Hi, we want our own plier-style nail clipper for cats and small dogs, sold to owners who trim claws at home. One hand is always busy holding the paw, so the other has to do everything: unlock it, cut, and lock it again. It should open by itself after each cut and stay shut in a drawer. Claws are up to 4.5 mm thick. People's big fear is cutting too deep, so one snip must not take off more than 3 mm, even if the claw is pushed in with 5 N. For overgrown claws they need to be able to put that limit out of action.

Shut, it has to fit a pack with room for 135 x 50 x 17 mm, and I'd like it under 45 g. Small hands use it too: fully open, no more than 75 mm across the grips, no more than 10 N to close it empty, and no more than 7 N of thumb force to lock or unlock. A strong hand will squeeze the grips with 150 N, with or without a claw in it, and nothing may bend or crack. It lives in bathrooms and gets rinsed, so no rust, and it should still cut cleanly after 3,000 claws.

We expect to sell about 300,000 a year. It's a middle-priced product: cost matters, but a blunt or rattling clipper comes straight back to us. We make small steel and plastic hand tools, so proper tooling is fine at that volume. The assembly benches have only hand tools, though, and nobody there can measure parts or match blades to each other.

# The design

**What a claw and a hand ask for**

The hand presses about 52 mm behind the pivot and the claw sits 19.6 mm in front of it. A 150 N squeeze gives 150 x 52 / 19.6 = 400 N at the cut and 550 N on the pivot.

I estimate 150 N to cut a 3 mm claw. If that grows with cross-section, a 4.5 mm claw takes 340 N, or 130 N of hand force. This needs a test. A claw also tips in the cut and wedges the edges apart, with perhaps a fifth of the cutting force.

Other cases are the same 150 N with no claw in the jaws, a 5 N push on whatever limits the cut, and water everywhere.

**Choices that set the layout**

| Question | Chosen | Rejected, and why |
|---|---|---|
| Cutting opening | A notch in each blade | One 5 mm deep notch against a straight edge leaves 2.8 mm of jaw below it; sharing it leaves 5.7 mm at the inner face |
| Pivot | Screw and nut, set at assembly | A rivet needs a press at the bench. A thread in the 1.8 mm rear blade has under four turns, and the jaws would work it loose |
| Return spring | Coil between the grips | Three turns of 0.7 mm wire round the pivot add 2.1 mm to a 15 mm stack, and 17 mm is the limit |
| Lock | Catch by the pivot | A loop at the tails is over 80 mm from the pivot, out of the thumb's reach |
| Cut limit | Swinging stop | A fixed one cannot be put out of action |
| Grips | Moulded over the steel | Screwed shells need bosses; beside a 3 mm tang in a 7 mm grip there is about 2 mm each side |

**An opening for 4.5 mm claws, within a small hand's span**

Each notch has a 2.8 mm edge radius. With the jaws 22 degrees open, the two frame a hole 5.2 mm high and 5.4 mm wide. The grips are then about 66 mm across. Shut, the edges have passed each other by 2.4 mm. The bevels are 50 degrees and face outward, so the flat inner faces slide on each other.

**Blades**

Both blades share one outline, one turned over, and differ only in the pivot hole. They are 1.8 mm thick. Together they weigh about 19.5 g (700 mm² x 1.8 mm x 7.75 g/cm³, twice); 3 mm blades would add 13 g and break the 45 g limit.

The weakest section is the neck in front of the grip, 5.6 mm deep. Taking the whole load in steel, 150 N x 41.5 mm / (1.8 x 5.6² / 6) = 660 MPa. Stainless 420 hardened to about 52 HRC yields at roughly twice that. Each tang runs to 81 mm from the pivot, 29 mm past the middle of the hand.

**A pivot that needs no measuring**

The front blade turns on a plain 4.9 mm shank in a 5 mm hole. The screw's neck has two flats that key it to the rear blade, so screw and nut stay with that blade and the jaws cannot undo the nut.

The nut has a collar that reaches through the stop's eye to the rear blade. The assembler runs it on until the jaws bind, then turns it back 10 degrees. On a 0.5 mm pitch that leaves 0.5 x 10 / 360 = 0.014 mm of play, whatever the parts measure. Threadlocker holds the setting.

A wave washer on the collar, pressed in by 0.29 mm at 157 N/mm, gives 45 N and stops rattle. Alone it would not do: it has 0.31 mm left before it is flat, and a claw could wedge the blades apart by at least that.

**The 3 mm limit**

The guard is a 1 mm strip with a 9.4 mm paddle, cranked 0.5 mm clear of the rear blade. The claw loses 1.8 + 0.5 = 2.3 mm. The claw meets the paddle 20 mm from the pivot, and the eye's far edge is 5.5 mm beyond the pivot, so the claw must push with 45 x 5.5 / 25.5 = 9.7 N to lift the guard. Friction holds it in place or swung aside.

**Opening, stopping and locking**

The spring has eight active coils of 0.7 mm wire, 7.4 mm outside and 28 mm free. At about 0.87 N/mm it gives 12 N in its 14 mm locked length. It stays compressed when open, so it cannot fall out of its pockets.

The rear blade's heel meets a shoulder on the upper handle at 22 degrees open. A peg on the lower handle ends the squeeze 9.5 degrees past the locked position.

The latch drops behind that same heel. Its nose is an arc about its own screw, so the heel's push passes through the screw and cannot throw it out. Its tail is a leaf spring whose friction holds it in both positions.

**Twelve pieces at 300,000 a year**

| Piece | Material | Process, and what it asks |
|---|---|---|
| Front and rear blade | Stainless 420 | Blanked from coil, hardened, ground, polished; flat outline, round corners, wide webs round holes |
| Upper and lower handle | ABS | Moulded over the blade; parting where the blades meet, draft, cored and ribbed backs, slides for spring pocket, peg and latch slot |
| Latch | Stainless 420 | Progressive die, hardened, tumbled; leaf cut free before it is kinked |
| Guard | Stainless 304 | Progressive die, tumbled; hole clear of the bends |
| Pivot screw | Stainless 304 | Headed, slotted, thread rolled, passivated; no undercut |
| Lock nut | Stainless 304 | Formed, pierced, tapped, passivated |
| Spring | Stainless 304 wire | Coiled with closed ends |
| Serrated washer | Stainless 301 | Bought |
| Wave washer | Stainless 301 | Bought, 6.2 x 11 x 0.2 mm |
| Latch screw | Stainless 304 | Bought, thread-forming, 2.8 mm shoulder |

A 3.4 mm hole in each tang fills with plastic and keys the handle to the blade. The latch screw's shoulder props the latch slot, so tightening does not close it.

**Bench order**

1. Mould the handles over the finished blades.
2. Slide the latch into the upper handle, line up the holes with a taper pin and drive its screw.
3. Seat the spring and bring the levers together.
4. Pass the screw through its serrated washer and both blades, turning it until its flats enter the rear one.
5. Stack wave washer and guard on the nut, run it on until the jaws bind and turn it back 10 degrees, with the jaws open and the paddle held over the opening.

**Against the brief**

| Target | Verdict |
|---|---|
| 135 x 50 x 17 mm shut | Met: 120 x 45 x 15 mm; play in pivot and latch can add about 1.4 mm to the width |
| Under 45 g | Met: about 39 g |
| 4.5 mm claw | Enters a 5.2 mm opening; cutting force to be tested |
| At most 3 mm off, with a 5 N push | Met for a claw in the notches: 2.3 mm, and under 2.5 mm with a wave washer as weak as 20 N. The guard is fitted with its paddle over the opening. Over the shut jaws, 15 degrees back, the paddle would lie 20 x sin(15°) = 5.2 mm aside, beyond its 4.7 mm radius, and a thin claw would pass it. Missed for a thin claw held at the jaws' tips: 24 mm from the pivot the open edges are about 3.4 mm apart, and the paddle ends at 22.4 mm. It must reach the tips, in a shape to be worked out |
| Limit can be put aside | Met; park it at the lower handle, as the upper one pushes it back on opening. The instructions tell owners to turn it back over the opening afterwards |
| 75 mm across open grips | Met: 66 mm |
| 10 N to close empty | Not shown: at mid-grip with the peg reached, where the spring is shortest, it takes 15.8 x 25.3 / 52 = 7.7 N, and pivot friction (45 N x 0.2 on two faces, about 5 mm out: 90 N mm) adds 1.7 N. A spring 10% stiffer makes that 10.2 N; a softer wave washer has to be worked out |
| 7 N thumb force | Missed if unlocked without a squeeze: the heel presses the latch with about 45 N (12.2 N x 24.8 / 6.8), and that friction brings the force to about 10 N. With the grips squeezed lightly first, estimate 4.5 N, 3 to 6 N with slot tolerance; to be tested. The instructions tell owners to squeeze before they unlock, as with secateurs. Whether that will do is still to be asked of the client; if not, the latch needs a longer tab |
| One-handed, opens itself, stays shut | One-handed use and staying shut met by layout; try with small hands. Full opening is in doubt: there the spring turns the jaws with 4.2 N x 23 mm = 97 N mm, barely more than the pivot friction. The softer washer must cure this too; then test that the jaws open fully by themselves |
| 150 N squeeze | With the load spread over the hand, steel met, and ABS in the grips estimated at up to two thirds of its yield. With it all on the tail, ABS reaches about three quarters of its yield and the blade's neck comes within about 7% of its own, too close, so it must be deeper. The peg holds by calculation. All to be tested |
| No rust; 3,000 claws | To be tested. Latch screw and serrated washer are stainless too, as chrome wears off where parts turn on it |
| Hand tools, no matching | Met: driver, spanner and taper pin do it, and turning the nut back 5 degrees wrong shifts the play by only 0.007 mm |
| Middle price | Not costed |

Weak spots; the first two set sizes, but the blade's neck in the first and all of the last stay open:

- Behind the tang the tail is plastic only. Say the whole squeeze lands 6 mm from its end. Behind a tang that stopped at 68 mm, the plastic would see 150 x 20 / 56 = 54 MPa, over ABS's yield of about 42 MPa. With the tang run on to 81 mm it sees 150 x 6 / 56 = 16 MPa. Further forward steel and plastic bend together; 46 mm from the pivot I estimate the plastic's share at 43%, or 150 x 41 x 0.43 / 82 = 32 MPa. The blade's neck then carries 150 x 77 / 9.4 = 1,230 MPa, only about 7% under its yield. That yield is rough and the neck's inner corners raise the stress, so a deeper neck has to be drawn before release.
- An empty 150 N squeeze puts 150 x 52 / 31.3 = 250 N on the peg. Over a level 7 mm² tip that would average 36 MPa, close to ABS's yield of about 42 MPa, and the faces would meet about 4 degrees out of parallel, so one edge could flatten. The tip therefore slopes 3.9 degrees and measures 14 mm², for an average of 250 / 14 = 18 MPa. That leaves 0.35 mm between peg and spring pocket. The upper handle's face is slightly rounded from front to back, so its middle bears first: 89 N/mm on a radius of about 15 mm, with a peak I estimate at 50 MPa. Such a contact flattens from about 1.7 x 42 = 71 MPa. The tails, then about 0.6 mm apart, touch and share the load.
- The blades still flex sideways. I expect the edges to part by 0.1 to 0.2 mm on a 3 mm claw and by about 0.3 mm on a 4.5 mm one, to be tested. If claws tear, the blades must be thicker, for which about 6 g is left.

design.py (build123d, millimetres) builds the pieces and their assembly, and ends with product, the parts list, where each made piece names the folder of its shop programs. Its other words: bodies: what moves as one, the first standing still; joins: how the copies of a body hold; joints: a tree, each at 0 in the pose drawn; after: joints that move first; holds_by: the pair that keeps a setting, or hand, or load; flexible: thin and springy; stops: copies that meet at the end of a range; springs: their two ends; order: each copy with the way it comes from, and how far; show: about six seconds of the product at work; stands: false if it is held, hung or bolted down; yearly: how many are made in a year; spec: the ratings, loads, sizes and flows of such a product; turn: leaves its place by turning.

FILE: design.py
"""Plier-style pet nail clipper, locked shut. The pivot is the Z axis; in the pieces, the blades meet at z = 0."""
from functools import cache
from itertools import accumulate, pairwise
from math import atan, cos, degrees, radians, sin, tan

from build123d import *


# Blades: one outline, the rear blade turned over. Outlines are corners (x, y, radius).
BLADE_T = 1.8  # ground from 2 mm strip
PIVOT_HOLE, HOLE_FLATS = 5, 4.2  # in the rear blade the hole has two flats, for the screw's neck
NOTCH_AT, NOTCH_R, BEVEL = (-19.6, 4), 2.8, 50
JAW = [(12, 10.4, 4), (-17, 3.4, 0), (-22, 3.1, 0), (-26.7, 3.1, 3), (-26.7, -3.4, 3)]
HEEL = [(6, -8.5, 0.9), (5, -4.6, 8), (7.2, 2.4, 1)]
TANG = [(11.2, 4.5, 2), (18.8, 4.5, 2), (22, 9.4, 2), (33, 8.6, 2), (39, 14.6, 12), (55, 18.6, 25), (80.7, 9.1, 1.4),
        (81.7, 12.1, 1.4), (55, 21.7, 28), (36, 17.4, 15), (24, 17.5, 3)]  # runs on through the grip
KEY_AT, KEY_D = (26, 13.3), 3.4  # the handle's plastic runs through the tang
LATCH_AT = (17, 8.3)
LATCH_HOLE = 2.9  # in tang and latch, for the latch screw's shoulder

# Handles. The last number of a point says how far in the rounded edge reaches there.
WIDEST, TAIL = (52, 22.5), (93.3, 12.2)
HEAD = [(34.2, 4, 2.5, 1.8), (6.6, 1.3, 0.9, 3.5), (12.4, 6.4, 1, 1.3), (8.6, 11.6, 1.3, 1.7), (22.4, 22.1, 1.6, 1.8)]
GRIP = [(25.5, 20.6, 1.6), (31, 19.7, 1.8), (40, 21.3, 2.2), (*WIDEST, 2.6), (64, 20.9, 2.7), (72, 17.9, 2.9),
        (78, 15.1, 3), (82, 14.4, 3), (86, 15, 3), (89.5, 15.8, 3), (92.3, 14.7, 3), (*TAIL, 3),
        (92, 9.6, 3), (88, 7.9, 3), (82, 7.2, 3), (76, 7.9, 3), (71, 10, 2.9), (64, 13.8, 2.7),
        (55, 15.4, 2.6), (46, 13.6, 2.4), (40, 10, 2.1), (37, 7, 1.8)]
ROUNDING = [(0, 0), (0.4, 0.06), (0.73, 0.25), (0.92, 0.55), (1, 1)]  # shares of the height and of the reach
FRONT, BACK, BACK_SLOPE = 4, 7.4, 1.4  # from the parting; the handle thins toward its tail
# The grip's back is rounded less than its front, so that its walls stay full and end in a land
BACK_ROUNDING, BACK_REACH = [(0, 0), (0.3, 0.06), (0.6, 0.17), (0.85, 0.44), (1, 1)], 1.6
PEG_X, PEG_W, PEG_TIP, PEG_R = 31.3, 3.8, 1.49, 0.5  # stops the squeeze
PEG_Z, PEG_DEPTH, PEG_L = -0.5, 6.6, 3  # oblong from front to back
PEG_SLOPE = 3.9  # the upper handle's face lies at this slope when it meets the peg
SLOT_FLOOR, SLOT_DRAFT = 5.1, 0.7  # of the latch's slot
SHOULDER, SHOULDER_H = [(6, 2.7, 0), (11, 2.7, 0), (14, SLOT_FLOOR, 0), (6, SLOT_FLOOR, 0)], 3  # stops the opening

# The handles' backs are cored out and ribbed
WALL, DRAFT, FLOOR_CHAMFER, TANG_COVER = 2.5, 1.2, 0.4, 1.2
CHANNEL_END = [(34.4, 7.3, 0.8), (32.1, 7, 0.6), (34.8, 17.7, 1)]
RIBS_X, RIB_T = range(39, 85, 7), 1.4
RECESS = [(31.4, 8.9, 0.6), (19.2, 8.9, 1), (19.2, 4.4, 0.6), (12.6, 3.8, 0.5), (14.8, 6.4, 1), (11.6, 11.2, 0.8),
          (22.5, 19.2, 2), (28, 17.5, 5), (32.8, 17.3, 1)]
BOSS_W, BOSS_L = 4.6, 6.6
CHEEK_X = 22  # behind the slot's cheek the upper recess goes down to the tang, as room for the latch's leaf

# Spring
SPRING_X, SPRING_D, SPRING_WIRE = 24.8, 7.4, 0.7
SPRING_Z, SPRING_FITTED, SPRING_FREE, SPRING_COILS = -1.5, 14, 28, 8
POCKET_D, POCKET_TAPER = 7.8, 6  # the taper lets the spring bow

# Latch, about its own hole. Its nose is an arc about that hole, so the blade's heel cannot throw it out.
LATCH_T, HUB_R, NOSE_R = 0.8, 2.7, 11.33
TAB = [(-12.5, 7.8, 1), (-14.5, 3.4, 5), (-12.8, 0.2, 0.6)]
NOSE = [(-NOSE_R, 0.55, 0.4), (-NOSE_R, -1.1, NOSE_R), (-10.9, -3.33, 0.5), (3.45, -2.5, HUB_R)]
# Its tail is a leaf spring. Kinked, the latch bears on the blade with nose and leaf, and on the slot's cheek with the kink.
LEAF_ANGLE, LEAF_SIDE, LEAF_W, LEAF_L, LEAF_ROOTS = 28, 1.5, 1.4, 13.5, (3.1, 1.1)
KINK_AT, KINK_R, KINK_H, NOSE_ARM = 4, 2, 0.4, 15  # as fitted
KINK_FREE = 3.2  # degrees more when free: the leaf presses with 12 N, and the tab takes 4.5 N to move
SLOT = [(20, SLOT_FLOOR, HUB_R), (20, 9.1, 0), (CHEEK_X, 9.2, 0), (CHEEK_X, 14.8, 0), (15.3, 15, 0),
        (9.8, 21, 0)]  # its floor and back wall stop the latch
LATCH_HEAD_D, LATCH_HEAD_H, LATCH_CROSS, COUNTERBORE = 4.2, 1.8, 2.6, 4.6
LATCH_SCREW_D, LATCH_SCREW_PITCH, LATCH_SCREW_L, PILOT_D = 2.2, 0.8, 8, 1.7  # thread-forming
LATCH_PIN_D = LATCH_HOLE - 0.1  # the screw's shoulder carries the latch and sets the slot's width

# Nail guard: a claw pushed up to its paddle loses BLADE_T + CRANK_H
PADDLE_AT, PADDLE_D, GUARD_ANGLE = 18, 9.4, 100.5  # the paddle lies where the notches meet in the open jaws
GUARD_T, GUARD_EYE_D, GUARD_HOLE, GUARD_ARM_W = 1, 11, 6.1, 7.5
CRANK_AT, CRANK_H, CRANK_ANGLE, CRANK_R = 7.5, 0.5, 15, 1.2

# Pivot. The front blade turns on the screw's shank; the screw's neck is keyed to the rear blade, so the jaws cannot undo the nut.
# The guard turns on the nut's collar, and the wave washer presses guard and blades together.
# The collar all but touches the rear blade, so a claw cannot wedge the blades apart.
PIVOT_HEAD_D, PIVOT_HEAD_H, PIVOT_RIM_H, PIVOT_DOME_R, PIVOT_L = 7, 2.5, 1.1, 4, 12.5
CROSS_SPAN, CROSS_DEPTH = 4.4, 2  # size 2 cross recess with straight walls
DRIVE_SLOT_W, DRIVE_SLOT_DEPTH = 1.2, 1.2  # across the recess, for a flat driver
PIVOT_D, NECK_FLATS = PIVOT_HOLE - 0.1, HOLE_FLATS - 0.1
NECK_L, NECK_CLEAR = 1, 0.3  # the neck's length in the rear blade, and how far its flats run on into the front one
THREAD_D, THREAD_PITCH = 4, 0.5  # M4 x 0.5, 6g in 6H, unplated
WASHER_D = 10
WASHER_BORE, WASHER_H, WASHER_DISH, WASHER_LAND = 5.1, 1.5, 0.45, 0.3  # contact washer NF E 25-511 Z5
SERRATIONS, SERRATION_W, SERRATION_H, SERRATION_L = 60, 0.35, 0.05, 1.1
WAVE_D, WAVE_BORE, WAVE_T, WAVES = 11, 6.2, 0.2, 3  # light wave washer
NUT_AF, NUT_HEX_H, FLANGE_D, FLANGE_T = 7, 3.2, 10, 1
COLLAR_D, COLLAR_H = GUARD_HOLE - 0.1, 1.5
BACK_OFF = 10  # degrees that the nut is turned back from touching, before its threadlocker sets

# Travel in degrees from the locked pose: jaws open, jaws on the peg, latch released, guard aside
OPEN, SQUEEZE, RELEASE, SWING = 22, 9.5, 30, [-124.5, 103.5]

PIVOT_PLAIN = WASHER_H + BLADE_T + NECK_L  # length of the screw's shank and neck
NECK_AT = WASHER_H + BLADE_T - NECK_CLEAR  # from the head
THREAD_END = PIVOT_PLAIN + THREAD_PITCH  # from the head
LEVEL = PIVOT_L - WASHER_H - BLADE_T  # height at which the blades meet
END_PLAY = THREAD_PITCH * BACK_OFF / 360  # between the nut's collar and the rear blade
WAVE_GAP = COLLAR_H + END_PLAY - GUARD_T  # pressed down from its free height of 0.8, the wave washer gives 45 N
NUT_H = COLLAR_H + FLANGE_T + NUT_HEX_H
SLOT_T = LATCH_T + KINK_H
LATCH_TILT = degrees(atan(KINK_H / NOSE_ARM))
KINK_ANGLE = LATCH_TILT + degrees(atan(KINK_H / (LEAF_L - KINK_AT)))
ON_BASE = (Align.CENTER, Align.CENTER, Align.MIN)


def plate(corners):
    """A face from corners (x, y, radius)."""
    with BuildSketch(mode=Mode.PRIVATE) as sketch:
        with BuildLine():
            FilletPolyline([c[:2] for c in corners], radius=[c[2] for c in corners], close=True)
        make_face()
    return sketch.sketch


def contour(corners, curve, reach):
    """A face bounded by rounded corners and one smooth curve, each point moved inward by its reach."""
    given, points, n = [Vector(p[:2]) for p in corners + curve], [], len(corners)
    for i, point in enumerate(given):
        way = (point - given[i - 1]).normalized() + (given[(i + 1) % len(given)] - point).normalized()
        points.append(point + way.normalized().rotate(Axis.Z, -90) * reach[i])
    tangents = [(points[i] - points[i - 1]).normalized() for i in (n, 0)]
    run = [0, *accumulate((b - a).length for a, b in pairwise(given[n:]))]
    with BuildSketch(mode=Mode.PRIVATE) as sketch:
        with BuildLine():
            FilletPolyline(points[-1], *points[:n + 1], radius=[c[2] for c in corners])
            add(Edge.make_spline(points[n:], tangents, parameters=run, scale=False))
        make_face()
    return sketch.sketch


def cross(span):
    """The outline of a cross recess."""
    with BuildSketch(mode=Mode.PRIVATE) as sketch:
        Rectangle(span, span / 4)
        Rectangle(span / 4, span)
        RegularPolygon(span / 3, 4)
    return sketch.sketch


def turned(point, angle):
    """A point or corner (x, y, radius), turned about the origin."""
    x, y, *radius = point
    c, s = cos(radians(angle)), sin(radians(angle))
    return round(x * c - y * s, 3), round(x * s + y * c, 3), *radius


def keyed_hole():
    """The rear blade's pivot hole."""
    with BuildSketch(mode=Mode.PRIVATE) as sketch:
        Circle(PIVOT_HOLE / 2)
        Rectangle(HOLE_FLATS, 2 * PIVOT_HOLE, mode=Mode.INTERSECT)
    return sketch.sketch


def blade(pivot_hole):
    with BuildPart(mode=Mode.PRIVATE) as steel:
        with BuildSketch():
            add(plate(JAW + HEEL + TANG))
            add(pivot_hole, mode=Mode.SUBTRACT)
            for at, d in ((LATCH_AT, LATCH_HOLE), (KEY_AT, KEY_D)):
                with Locations(at):
                    Circle(d / 2, mode=Mode.SUBTRACT)
        extrude(amount=BLADE_T)
        with Locations(NOTCH_AT):  # the cutting edge, bevelled outward
            Cone(NOTCH_R, NOTCH_R + BLADE_T / tan(radians(BEVEL)), BLADE_T, align=ON_BASE, mode=Mode.SUBTRACT)
    return steel.part


def make_front_blade():
    return blade(Face(Wire.make_circle(PIVOT_HOLE / 2)))


def make_rear_blade():
    return blade(keyed_hole())


def grip_channel(tang_back):
    """The ribbed hollow in the back of a grip. Its first pockets end on the tang, which their cores prop in the mould."""
    with BuildPart(mode=Mode.PRIVATE) as channel:
        for z, ease in ((-BACK, 0), (FRONT - WALL - FLOOR_CHAMFER, 0), (FRONT - WALL, FLOOR_CHAMFER)):
            lean = (BACK + z) * tan(radians(DRAFT)) + ease
            with BuildSketch(Plane.XY.offset(z)):
                add(contour(CHANNEL_END, GRIP[2:-1], [lean] * len(CHANNEL_END) + [WALL + lean] * len(GRIP)))
        loft(ruled=True)
        with BuildSketch(Plane.XY.offset(FRONT)):
            with Locations([(x, 0) for x in RIBS_X]):
                Rectangle(RIB_T, 2 * WIDEST[1])
        extrude(amount=-FRONT - BACK, taper=DRAFT / 2, mode=Mode.SUBTRACT)
        with Locations((0, 0, tang_back)):
            Box(RIBS_X[-1], WIDEST[1], BACK, align=Align.MIN, mode=Mode.SUBTRACT)
    return channel.part


def tang_recess(floor, latch=False):
    """The hollow behind a tang. In the upper handle the slot's cheek and a boss for the latch screw stand in it."""
    with BuildPart(mode=Mode.PRIVATE) as recess:
        with BuildSketch(Plane.XY.offset(-BACK)):
            add(plate(RECESS))
        with BuildSketch(Plane.XY.offset(floor)):
            add(plate(RECESS))
            offset(amount=-(BACK + floor) * tan(radians(DRAFT)))
        loft(ruled=True)
        if latch:
            with Locations((0, 0, -SLOT_T - WALL)):
                Box(CHEEK_X, WIDEST[1], BACK, align=Align.MIN, mode=Mode.SUBTRACT)
            with BuildSketch(Plane.XY.offset(-BACK)):
                with Locations((LATCH_AT[0] - BOSS_W / 2, LATCH_AT[1])):
                    SlotCenterToCenter(BOSS_L, BOSS_W)
            extrude(amount=BACK, taper=-DRAFT, mode=Mode.SUBTRACT)
    return recess.part


def spring_pocket(length=SPRING_FITTED / 2):
    with BuildPart(mode=Mode.PRIVATE) as pocket:
        with BuildSketch(Plane.XZ.offset(-SPRING_FITTED / 2)):
            with Locations((SPRING_X, SPRING_Z)):
                Circle(POCKET_D / 2)
        extrude(amount=length, taper=-POCKET_TAPER)
    return pocket.part


def latch_slot(mouth_x=0):
    with BuildPart(mode=Mode.PRIVATE) as slot:
        extrude(plate(SLOT + [(mouth_x, y, 0) for _, y, _ in (SLOT[-1], SLOT[0])]), BACK, dir=(0, 0, -1))
        split(bisect_by=Plane(Location((LATCH_AT[0] + HUB_R, 0, -SLOT_T), (0, -SLOT_DRAFT, 0))), keep=Keep.TOP)
    return slot.part


@cache
def handle_body():
    """What both handles have, lying as the upper one does."""
    front = [p[-1] for p in HEAD + GRIP]
    back = front[:len(HEAD)] + [BACK_REACH] * len(GRIP)
    with BuildPart(mode=Mode.PRIVATE) as body:
        for face, slope, rounding, reaches in ((FRONT, 0, ROUNDING, front), (-BACK, -BACK_SLOPE, BACK_ROUNDING, back)):
            for height, share in rounding:
                with BuildSketch(Location((0, 0, height * face), (0, height * slope, 0))):
                    add(contour(HEAD, GRIP, [share * reach for reach in reaches]))
            loft()
        add(spring_pocket(), mode=Mode.SUBTRACT)
    return body.part


def make_upper_handle():
    with BuildPart() as handle:
        add(handle_body())
        with BuildSketch():  # the shoulder fits the heel of the open rear blade
            add(plate(SHOULDER))
            add(Rot(Z=-OPEN) * mirror(plate(JAW + HEEL + TANG), Plane.XZ, mode=Mode.PRIVATE), mode=Mode.SUBTRACT)
        extrude(amount=SHOULDER_H, dir=(0, 0, -1))
        add(grip_channel(0), mode=Mode.SUBTRACT)
        add(tang_recess(0, latch=True), mode=Mode.SUBTRACT)
        add(latch_slot(), mode=Mode.SUBTRACT)
        with Locations((*LATCH_AT, FRONT)):
            CounterBoreHole(PILOT_D / 2, COUNTERBORE / 2, FRONT - BLADE_T)
            Hole(LATCH_HOLE / 2, FRONT)
        add(make_front_blade(), mode=Mode.SUBTRACT)
    return handle.part


def make_lower_handle():
    with BuildPart(mode=Mode.PRIVATE) as peg:
        with BuildSketch(Plane.XZ):
            with Locations((PEG_X, PEG_Z)):
                SlotOverall(PEG_DEPTH, PEG_W, rotation=90)
        extrude(amount=-PEG_TIP - PEG_L)
        split(bisect_by=Plane(Location((PEG_X, PEG_TIP, 0), (-90, -PEG_SLOPE, 0))), keep=Keep.TOP)
        fillet(peg.faces().sort_by(Axis.Y)[0].edges(), PEG_R)
    with BuildPart() as handle:
        add(handle_body())
        add(peg.part)
        add(grip_channel(-BLADE_T), mode=Mode.SUBTRACT)
        add(tang_recess(-BLADE_T - TANG_COVER), mode=Mode.SUBTRACT)
        mirror(about=Plane.XZ, mode=Mode.REPLACE)
        add(Rot(X=180) * make_rear_blade(), mode=Mode.SUBTRACT)
    return handle.part


def latch_outline():
    leaf = [(LEAF_ROOTS[0], LEAF_SIDE, 0.6), (LEAF_L, LEAF_SIDE, 0.5),
            (LEAF_L, LEAF_SIDE + LEAF_W, 0.5), (LEAF_ROOTS[1], LEAF_SIDE + LEAF_W, 2)]
    return TAB + NOSE + [turned(corner, LEAF_ANGLE) for corner in leaf]


def make_latch():
    middle = LATCH_T / 2
    with BuildPart() as latch:
        with BuildSketch(Plane.XZ.rotated((0, 0, LEAF_ANGLE))):  # the kinked strip, from the side
            with BuildLine():
                FilletPolyline((-LEAF_L, middle), (KINK_AT, middle), (KINK_AT + LEAF_L, middle + LEAF_L * tan(radians(KINK_ANGLE))),
                               radius=KINK_R + middle)
                offset(amount=middle)
            make_face()
        extrude(amount=2 * LEAF_L, both=True)
        with BuildSketch():
            add(plate(latch_outline()))
            Circle(LATCH_HOLE / 2, mode=Mode.SUBTRACT)
        extrude(amount=LEAF_L, mode=Mode.INTERSECT)
    return latch.part


def make_guard():
    low, high = GUARD_T / 2, GUARD_T / 2 + CRANK_H
    crank_end = CRANK_AT + CRANK_H / tan(radians(CRANK_ANGLE))
    with BuildPart() as guard:
        with BuildSketch(Plane.YZ):  # the cranked strip, from the side
            with BuildLine():
                FilletPolyline((-GUARD_EYE_D, low), (CRANK_AT, low), (crank_end, high), (PADDLE_AT + PADDLE_D, high),
                               radius=CRANK_R + GUARD_T / 2)
                offset(amount=GUARD_T / 2)
            make_face()
        extrude(amount=GUARD_EYE_D, both=True)
        with BuildSketch():  # eye, arm and paddle
            Circle(GUARD_EYE_D / 2)
            Rectangle(GUARD_ARM_W, PADDLE_AT, align=(Align.CENTER, Align.MIN))
            with Locations((0, PADDLE_AT)):
                Circle(PADDLE_D / 2)
            Circle(GUARD_HOLE / 2, mode=Mode.SUBTRACT)
        extrude(amount=CRANK_H + GUARD_T, mode=Mode.INTERSECT)
    return guard.part


def pivot_dome():
    return RadiusArc((PIVOT_HEAD_D / 2, PIVOT_RIM_H), (CROSS_SPAN / 4, PIVOT_HEAD_H), -PIVOT_DOME_R)


def make_pivot_screw():
    dome = pivot_dome()
    with BuildPart() as screw:
        with BuildSketch(Plane.XZ):
            with BuildLine():
                add(dome)
                Polyline(dome @ 1, (0, PIVOT_HEAD_H), (0, -PIVOT_L), (THREAD_D / 2, -PIVOT_L), (THREAD_D / 2, -PIVOT_PLAIN),
                         (PIVOT_D / 2, -PIVOT_PLAIN), (PIVOT_D / 2, 0), (PIVOT_HEAD_D / 2, 0), dome @ 0)
            make_face()
        revolve(axis=Axis.Z)
        with BuildSketch(Plane.XY.offset(-NECK_AT)):  # the neck's flats
            Circle(PIVOT_D)
            Rectangle(NECK_FLATS, PIVOT_HOLE, mode=Mode.SUBTRACT)
        extrude(amount=-PIVOT_L, mode=Mode.SUBTRACT)
        with Locations((0, 0, PIVOT_HEAD_H - DRIVE_SLOT_DEPTH)):
            Box(2 * PIVOT_HEAD_D, DRIVE_SLOT_W, PIVOT_HEAD_H, align=ON_BASE, mode=Mode.SUBTRACT)
        with BuildSketch(Plane.XY.offset(PIVOT_HEAD_H)):
            add(cross(CROSS_SPAN))
        extrude(amount=-CROSS_DEPTH, mode=Mode.SUBTRACT)
    return screw.part


def make_serrated_washer():
    bore, rim = WASHER_BORE / 2, WASHER_D / 2
    slope = degrees(atan(WASHER_DISH / (rim - bore - WASHER_LAND)))
    with BuildPart(mode=Mode.PRIVATE) as groove:
        with BuildSketch(Plane.YZ.offset(-SERRATION_L - WASHER_LAND)):
            Polygon((0, -SERRATION_H), (SERRATION_W, SERRATION_H), (-SERRATION_W, SERRATION_H), align=None)
        extrude(amount=SERRATION_L)
    with BuildPart() as washer:
        with BuildSketch(Plane.XZ):
            Polygon((bore, WASHER_DISH), (rim - WASHER_LAND, 0), (rim, 0), (rim, WASHER_H - WASHER_DISH),
                    (bore + WASHER_LAND, WASHER_H), (bore, WASHER_H), align=None)
        revolve(axis=Axis.Z)
        with PolarLocations(rim, SERRATIONS):
            add(Location((0, 0, WASHER_H - WASHER_DISH), (0, slope, 0)) * groove.part, mode=Mode.SUBTRACT)
    return washer.part


def make_wave_washer():
    def rim(d):
        return Edge.make_spline([(*turned((d / 2, 0), a), (WAVE_GAP - WAVE_T) * sin(radians(WAVES * a / 2)) ** 2)
                                 for a in range(0, 360, 15)], periodic=True)

    with BuildPart() as washer:
        extrude(Face.make_surface_from_curves(rim(WAVE_BORE), rim(WAVE_D)), WAVE_T, dir=(0, 0, 1))
    return washer.part


def make_lock_nut():
    with BuildPart() as nut:
        with BuildSketch():
            RegularPolygon(NUT_AF / 2, 6, major_radius=False)
        extrude(amount=NUT_HEX_H)
        with Locations((0, 0, NUT_HEX_H)):
            Cylinder(FLANGE_D / 2, FLANGE_T, align=ON_BASE)
            Cylinder(COLLAR_D / 2, FLANGE_T + COLLAR_H, align=ON_BASE)
        Hole(THREAD_D / 2)
    return nut.part

def make_latch_screw():
    with BuildPart() as screw:
        Cylinder(LATCH_HEAD_D / 2, LATCH_HEAD_H, align=ON_BASE)
        fillet(screw.edges().sort_by(Axis.Z)[-1], LATCH_HEAD_H / 3)
        for d, length in ((LATCH_PIN_D, BLADE_T + SLOT_T), (LATCH_SCREW_D, LATCH_SCREW_L)):
            with BuildSketch():
                Circle(d / 2)
            extrude(amount=-length)
        chamfer(screw.edges().sort_by(Axis.Z)[0], 0.4 * LATCH_SCREW_D)
        for z, span in ((LATCH_HEAD_H, LATCH_CROSS), (0, LATCH_CROSS / 3)):
            with BuildSketch(Plane.XY.offset(z)):
                add(cross(span))
        loft(mode=Mode.SUBTRACT)
    return screw.part


def make_spring():
    # The room that the coils take up
    with BuildPart() as spring:
        Cylinder(SPRING_D / 2, SPRING_FITTED, align=ON_BASE)
        Hole(SPRING_D / 2 - SPRING_WIRE)
    return spring.part

if __name__ == "__main__":
    kink = Rot(Z=LEAF_ANGLE) * Pos(X=KINK_AT)  # the latch leans about it
    assembly = Compound(children=[
        Location((0, 0, LEVEL), (180, 0, 0)) * make_rear_blade(),  # Rear blade-1
        Location((0, 0, LEVEL)) * make_front_blade(),  # Front blade-1
        Location((0, 0, LEVEL)) * make_lower_handle(),  # Lower handle-1
        Location((0, 0, LEVEL)) * make_upper_handle(),  # Upper handle-1
        Location((*LATCH_AT, LEVEL - SLOT_T)) * kink * Rot(Y=LATCH_TILT) * kink.inverse() * make_latch(),  # Latch-1
        Location((*LATCH_AT, LEVEL + BLADE_T), (0, 0, 20)) * make_latch_screw(),  # Latch screw-1
        Location((SPRING_X, -SPRING_FITTED / 2, LEVEL + SPRING_Z), (-90, 0, 0)) * make_spring(),  # Spring-1
        Location((0, 0, LEVEL + BLADE_T)) * make_serrated_washer(),  # Serrated washer-1
        Location((0, 0, PIVOT_L)) * make_pivot_screw(),  # Pivot screw-1
        Location((0, 0, LEVEL - BLADE_T), (0, 180, -GUARD_ANGLE)) * make_guard(),  # Guard-1
        Location((0, 0, LEVEL - BLADE_T - GUARD_T - WAVE_GAP)) * make_wave_washer(),  # Wave washer-1
        Location((0, 0, LEVEL - BLADE_T - END_PLAY - NUT_H)) * make_lock_nut(),  # Lock nut-1
    ])

UP, DOWN = [0, 0, 1], [0, 0, -1]
product = {
    "name": "Pet nail clipper",
    "yearly": 300000,
    "pieces": {
        "Front blade": {"folder": "front_blade", "material": "stainless steel 420", "finish": "polished stainless steel"},
        "Rear blade": {"folder": "rear_blade", "material": "stainless steel 420", "finish": "polished stainless steel"},
        "Upper handle": {"folder": "upper_handle", "material": "ABS", "finish": "#56c6ce plastic"},
        "Lower handle": {"folder": "lower_handle", "material": "ABS", "finish": "#56c6ce plastic"},
        "Latch": {"folder": "latch", "material": "stainless steel 420", "finish": "polished stainless steel"},
        "Guard": {"folder": "guard", "material": "stainless steel 304", "finish": "polished stainless steel"},
        "Spring": {"folder": "spring", "material": "stainless steel 304", "finish": "stainless steel"},
        "Pivot screw": {"folder": "pivot_screw", "material": "stainless steel 304", "finish": "polished stainless steel",
                        "threads": [{"male": True, "d": THREAD_D, "pitch": THREAD_PITCH, "from": [0, 0, -PIVOT_L], "to": [0, 0, -THREAD_END]}]},
        "Serrated washer": {"bought": "serrated contact washer NF E 25-511 Z5", "material": "stainless spring steel 301", "finish": "stainless steel", "grams": 0.45},
        "Wave washer": {"bought": "wave spring washer 6.2 x 11 x 0.2, 3 waves, free height 0.8, 157 N/mm", "material": "stainless spring steel 301",
                        "finish": "stainless steel", "grams": 0.1, "flexible": True},
        "Lock nut": {"folder": "lock_nut", "material": "stainless steel 304", "finish": "stainless steel",
                     "threads": [{"male": False, "d": THREAD_D, "pitch": THREAD_PITCH, "from": [0, 0, 0], "to": [0, 0, NUT_H]}]},
        "Latch screw": {"bought": "thread-forming shoulder screw 2.2 x 8, shoulder 2.8 x 3, pan head", "material": "stainless steel 304", "finish": "stainless steel",
                        "grams": 0.45, "threads": [{"male": True, "d": LATCH_SCREW_D, "pitch": -LATCH_SCREW_PITCH,
                                                    "from": [0, 0, -BLADE_T - SLOT_T], "to": [0, 0, -LATCH_SCREW_L]}]},
    },
    "bodies": {
        "lower lever": ["Rear blade-1", "Lower handle-1"],
        "upper lever": ["Front blade-1", "Upper handle-1", "Latch screw-1"],
        "latch": ["Latch-1"],
        "guard": ["Guard-1"],
    },
    "joins": [["Lower handle-1", "Rear blade-1", "overmould"], ["Upper handle-1", "Front blade-1", "overmould"],
              ["Lock nut-1", "Pivot screw-1", "glue"]],  # threadlocker, pre-coated on the screw (DIN 267-27)
    "joints": [
        {"name": "jaws", "type": "hinge", "on": "lower lever", "moves": "upper lever", "at": [0, 0, LEVEL], "axis": UP,
         "range": [-SQUEEZE, OPEN], "after": {"release": RELEASE}},
        {"name": "release", "type": "hinge", "on": "upper lever", "moves": "latch", "at": [*LATCH_AT, LEVEL], "axis": DOWN,
         "range": [0, RELEASE], "holds_by": ["Latch-1", "Front blade-1"]},
        {"name": "swing", "type": "hinge", "on": "lower lever", "moves": "guard", "at": [0, 0, LEVEL], "axis": UP,
         "range": SWING, "holds_by": ["Wave washer-1", "Guard-1"]},
    ],
    "stops": [
        {"joint": "jaws", "at": OPEN, "between": ["Rear blade-1", "Upper handle-1"]},
        {"joint": "jaws", "at": -SQUEEZE, "between": ["Lower handle-1", "Upper handle-1"]},
        {"joint": "swing", "at": SWING[0], "between": ["Guard-1", "Upper handle-1"]},
        {"joint": "swing", "at": SWING[1], "between": ["Guard-1", "Lower handle-1"]},
        {"joint": "release", "at": 0, "between": ["Latch-1", "Upper handle-1"]},
        {"joint": "release", "at": RELEASE, "between": ["Latch-1", "Upper handle-1"]},
    ],
    "springs": [{"copy": "Spring-1", "from": ["lower lever", [SPRING_X, -SPRING_FITTED / 2, LEVEL + SPRING_Z]],
                 "to": ["upper lever", [SPRING_X, SPRING_FITTED / 2, LEVEL + SPRING_Z]]}],
    "order": [
        {"put": ["Rear blade-1"]},
        {"put": ["Lower handle-1"], "from": [1, 0, 0], "travel": 30},  # moulded in place on the tang
        {"put": ["Spring-1"], "from": [0, 1, 0], "travel": 20},
        {"group": "upper lever", "steps": [
            {"put": ["Front blade-1"]},
            {"put": ["Upper handle-1"], "from": [1, 0, 0], "travel": 30},  # moulded in place on the tang
            {"put": ["Latch-1"], "from": [-1, 0, 0], "travel": 30, "turn": {"at": [*LATCH_AT, LEVEL], "axis": DOWN, "angle": RELEASE}},
            {"put": ["Latch screw-1"], "from": UP, "travel": 15}]},  # a taper pin lines the holes up first
        {"put": ["@upper lever"], "from": [0, 1, 0], "travel": 30},  # squeezes the spring; a hand holds it until the screw is in
        {"put": ["Serrated washer-1"], "from": UP, "travel": 10},
        {"put": ["Pivot screw-1"], "from": UP, "travel": 20},
        {"group": "nut and guard", "steps": [
            {"put": ["Lock nut-1"]},
            {"put": ["Wave washer-1"], "from": UP, "travel": 10},
            {"put": ["Guard-1"], "from": UP, "travel": 10}]},
        {"put": ["@nut and guard"], "from": DOWN, "travel": 15},  # run on until the jaws just bind, then turned back by BACK_OFF
    ],
    "show": [
        {"move": {"release": RELEASE}, "seconds": 0.7},
        {"move": {"jaws": OPEN}, "seconds": 0.8},
        {"move": {"jaws": -SQUEEZE}, "seconds": 1},
        {"move": {"jaws": OPEN}, "seconds": 0.8},
        {"move": {"swing": 90}, "seconds": 0.8},
        {"move": {"jaws": 0, "swing": 0}, "seconds": 1.2},
        {"move": {"release": 0}, "seconds": 0.7},
    ],
    "stands": False,  # held in the hand
    "spec": {"size": [120, 45, 15], "grams": 39, "loads": [  # the hardest squeeze, across the widest part of the grips
        {"on": "Upper handle-1", "newtons": 150, "way": [0, -1, 0], "at": [WIDEST[0], WIDEST[1], LEVEL]},
        {"on": "Lower handle-1", "newtons": 150, "way": [0, 1, 0], "at": [WIDEST[0], -WIDEST[1], LEVEL]}]},
}
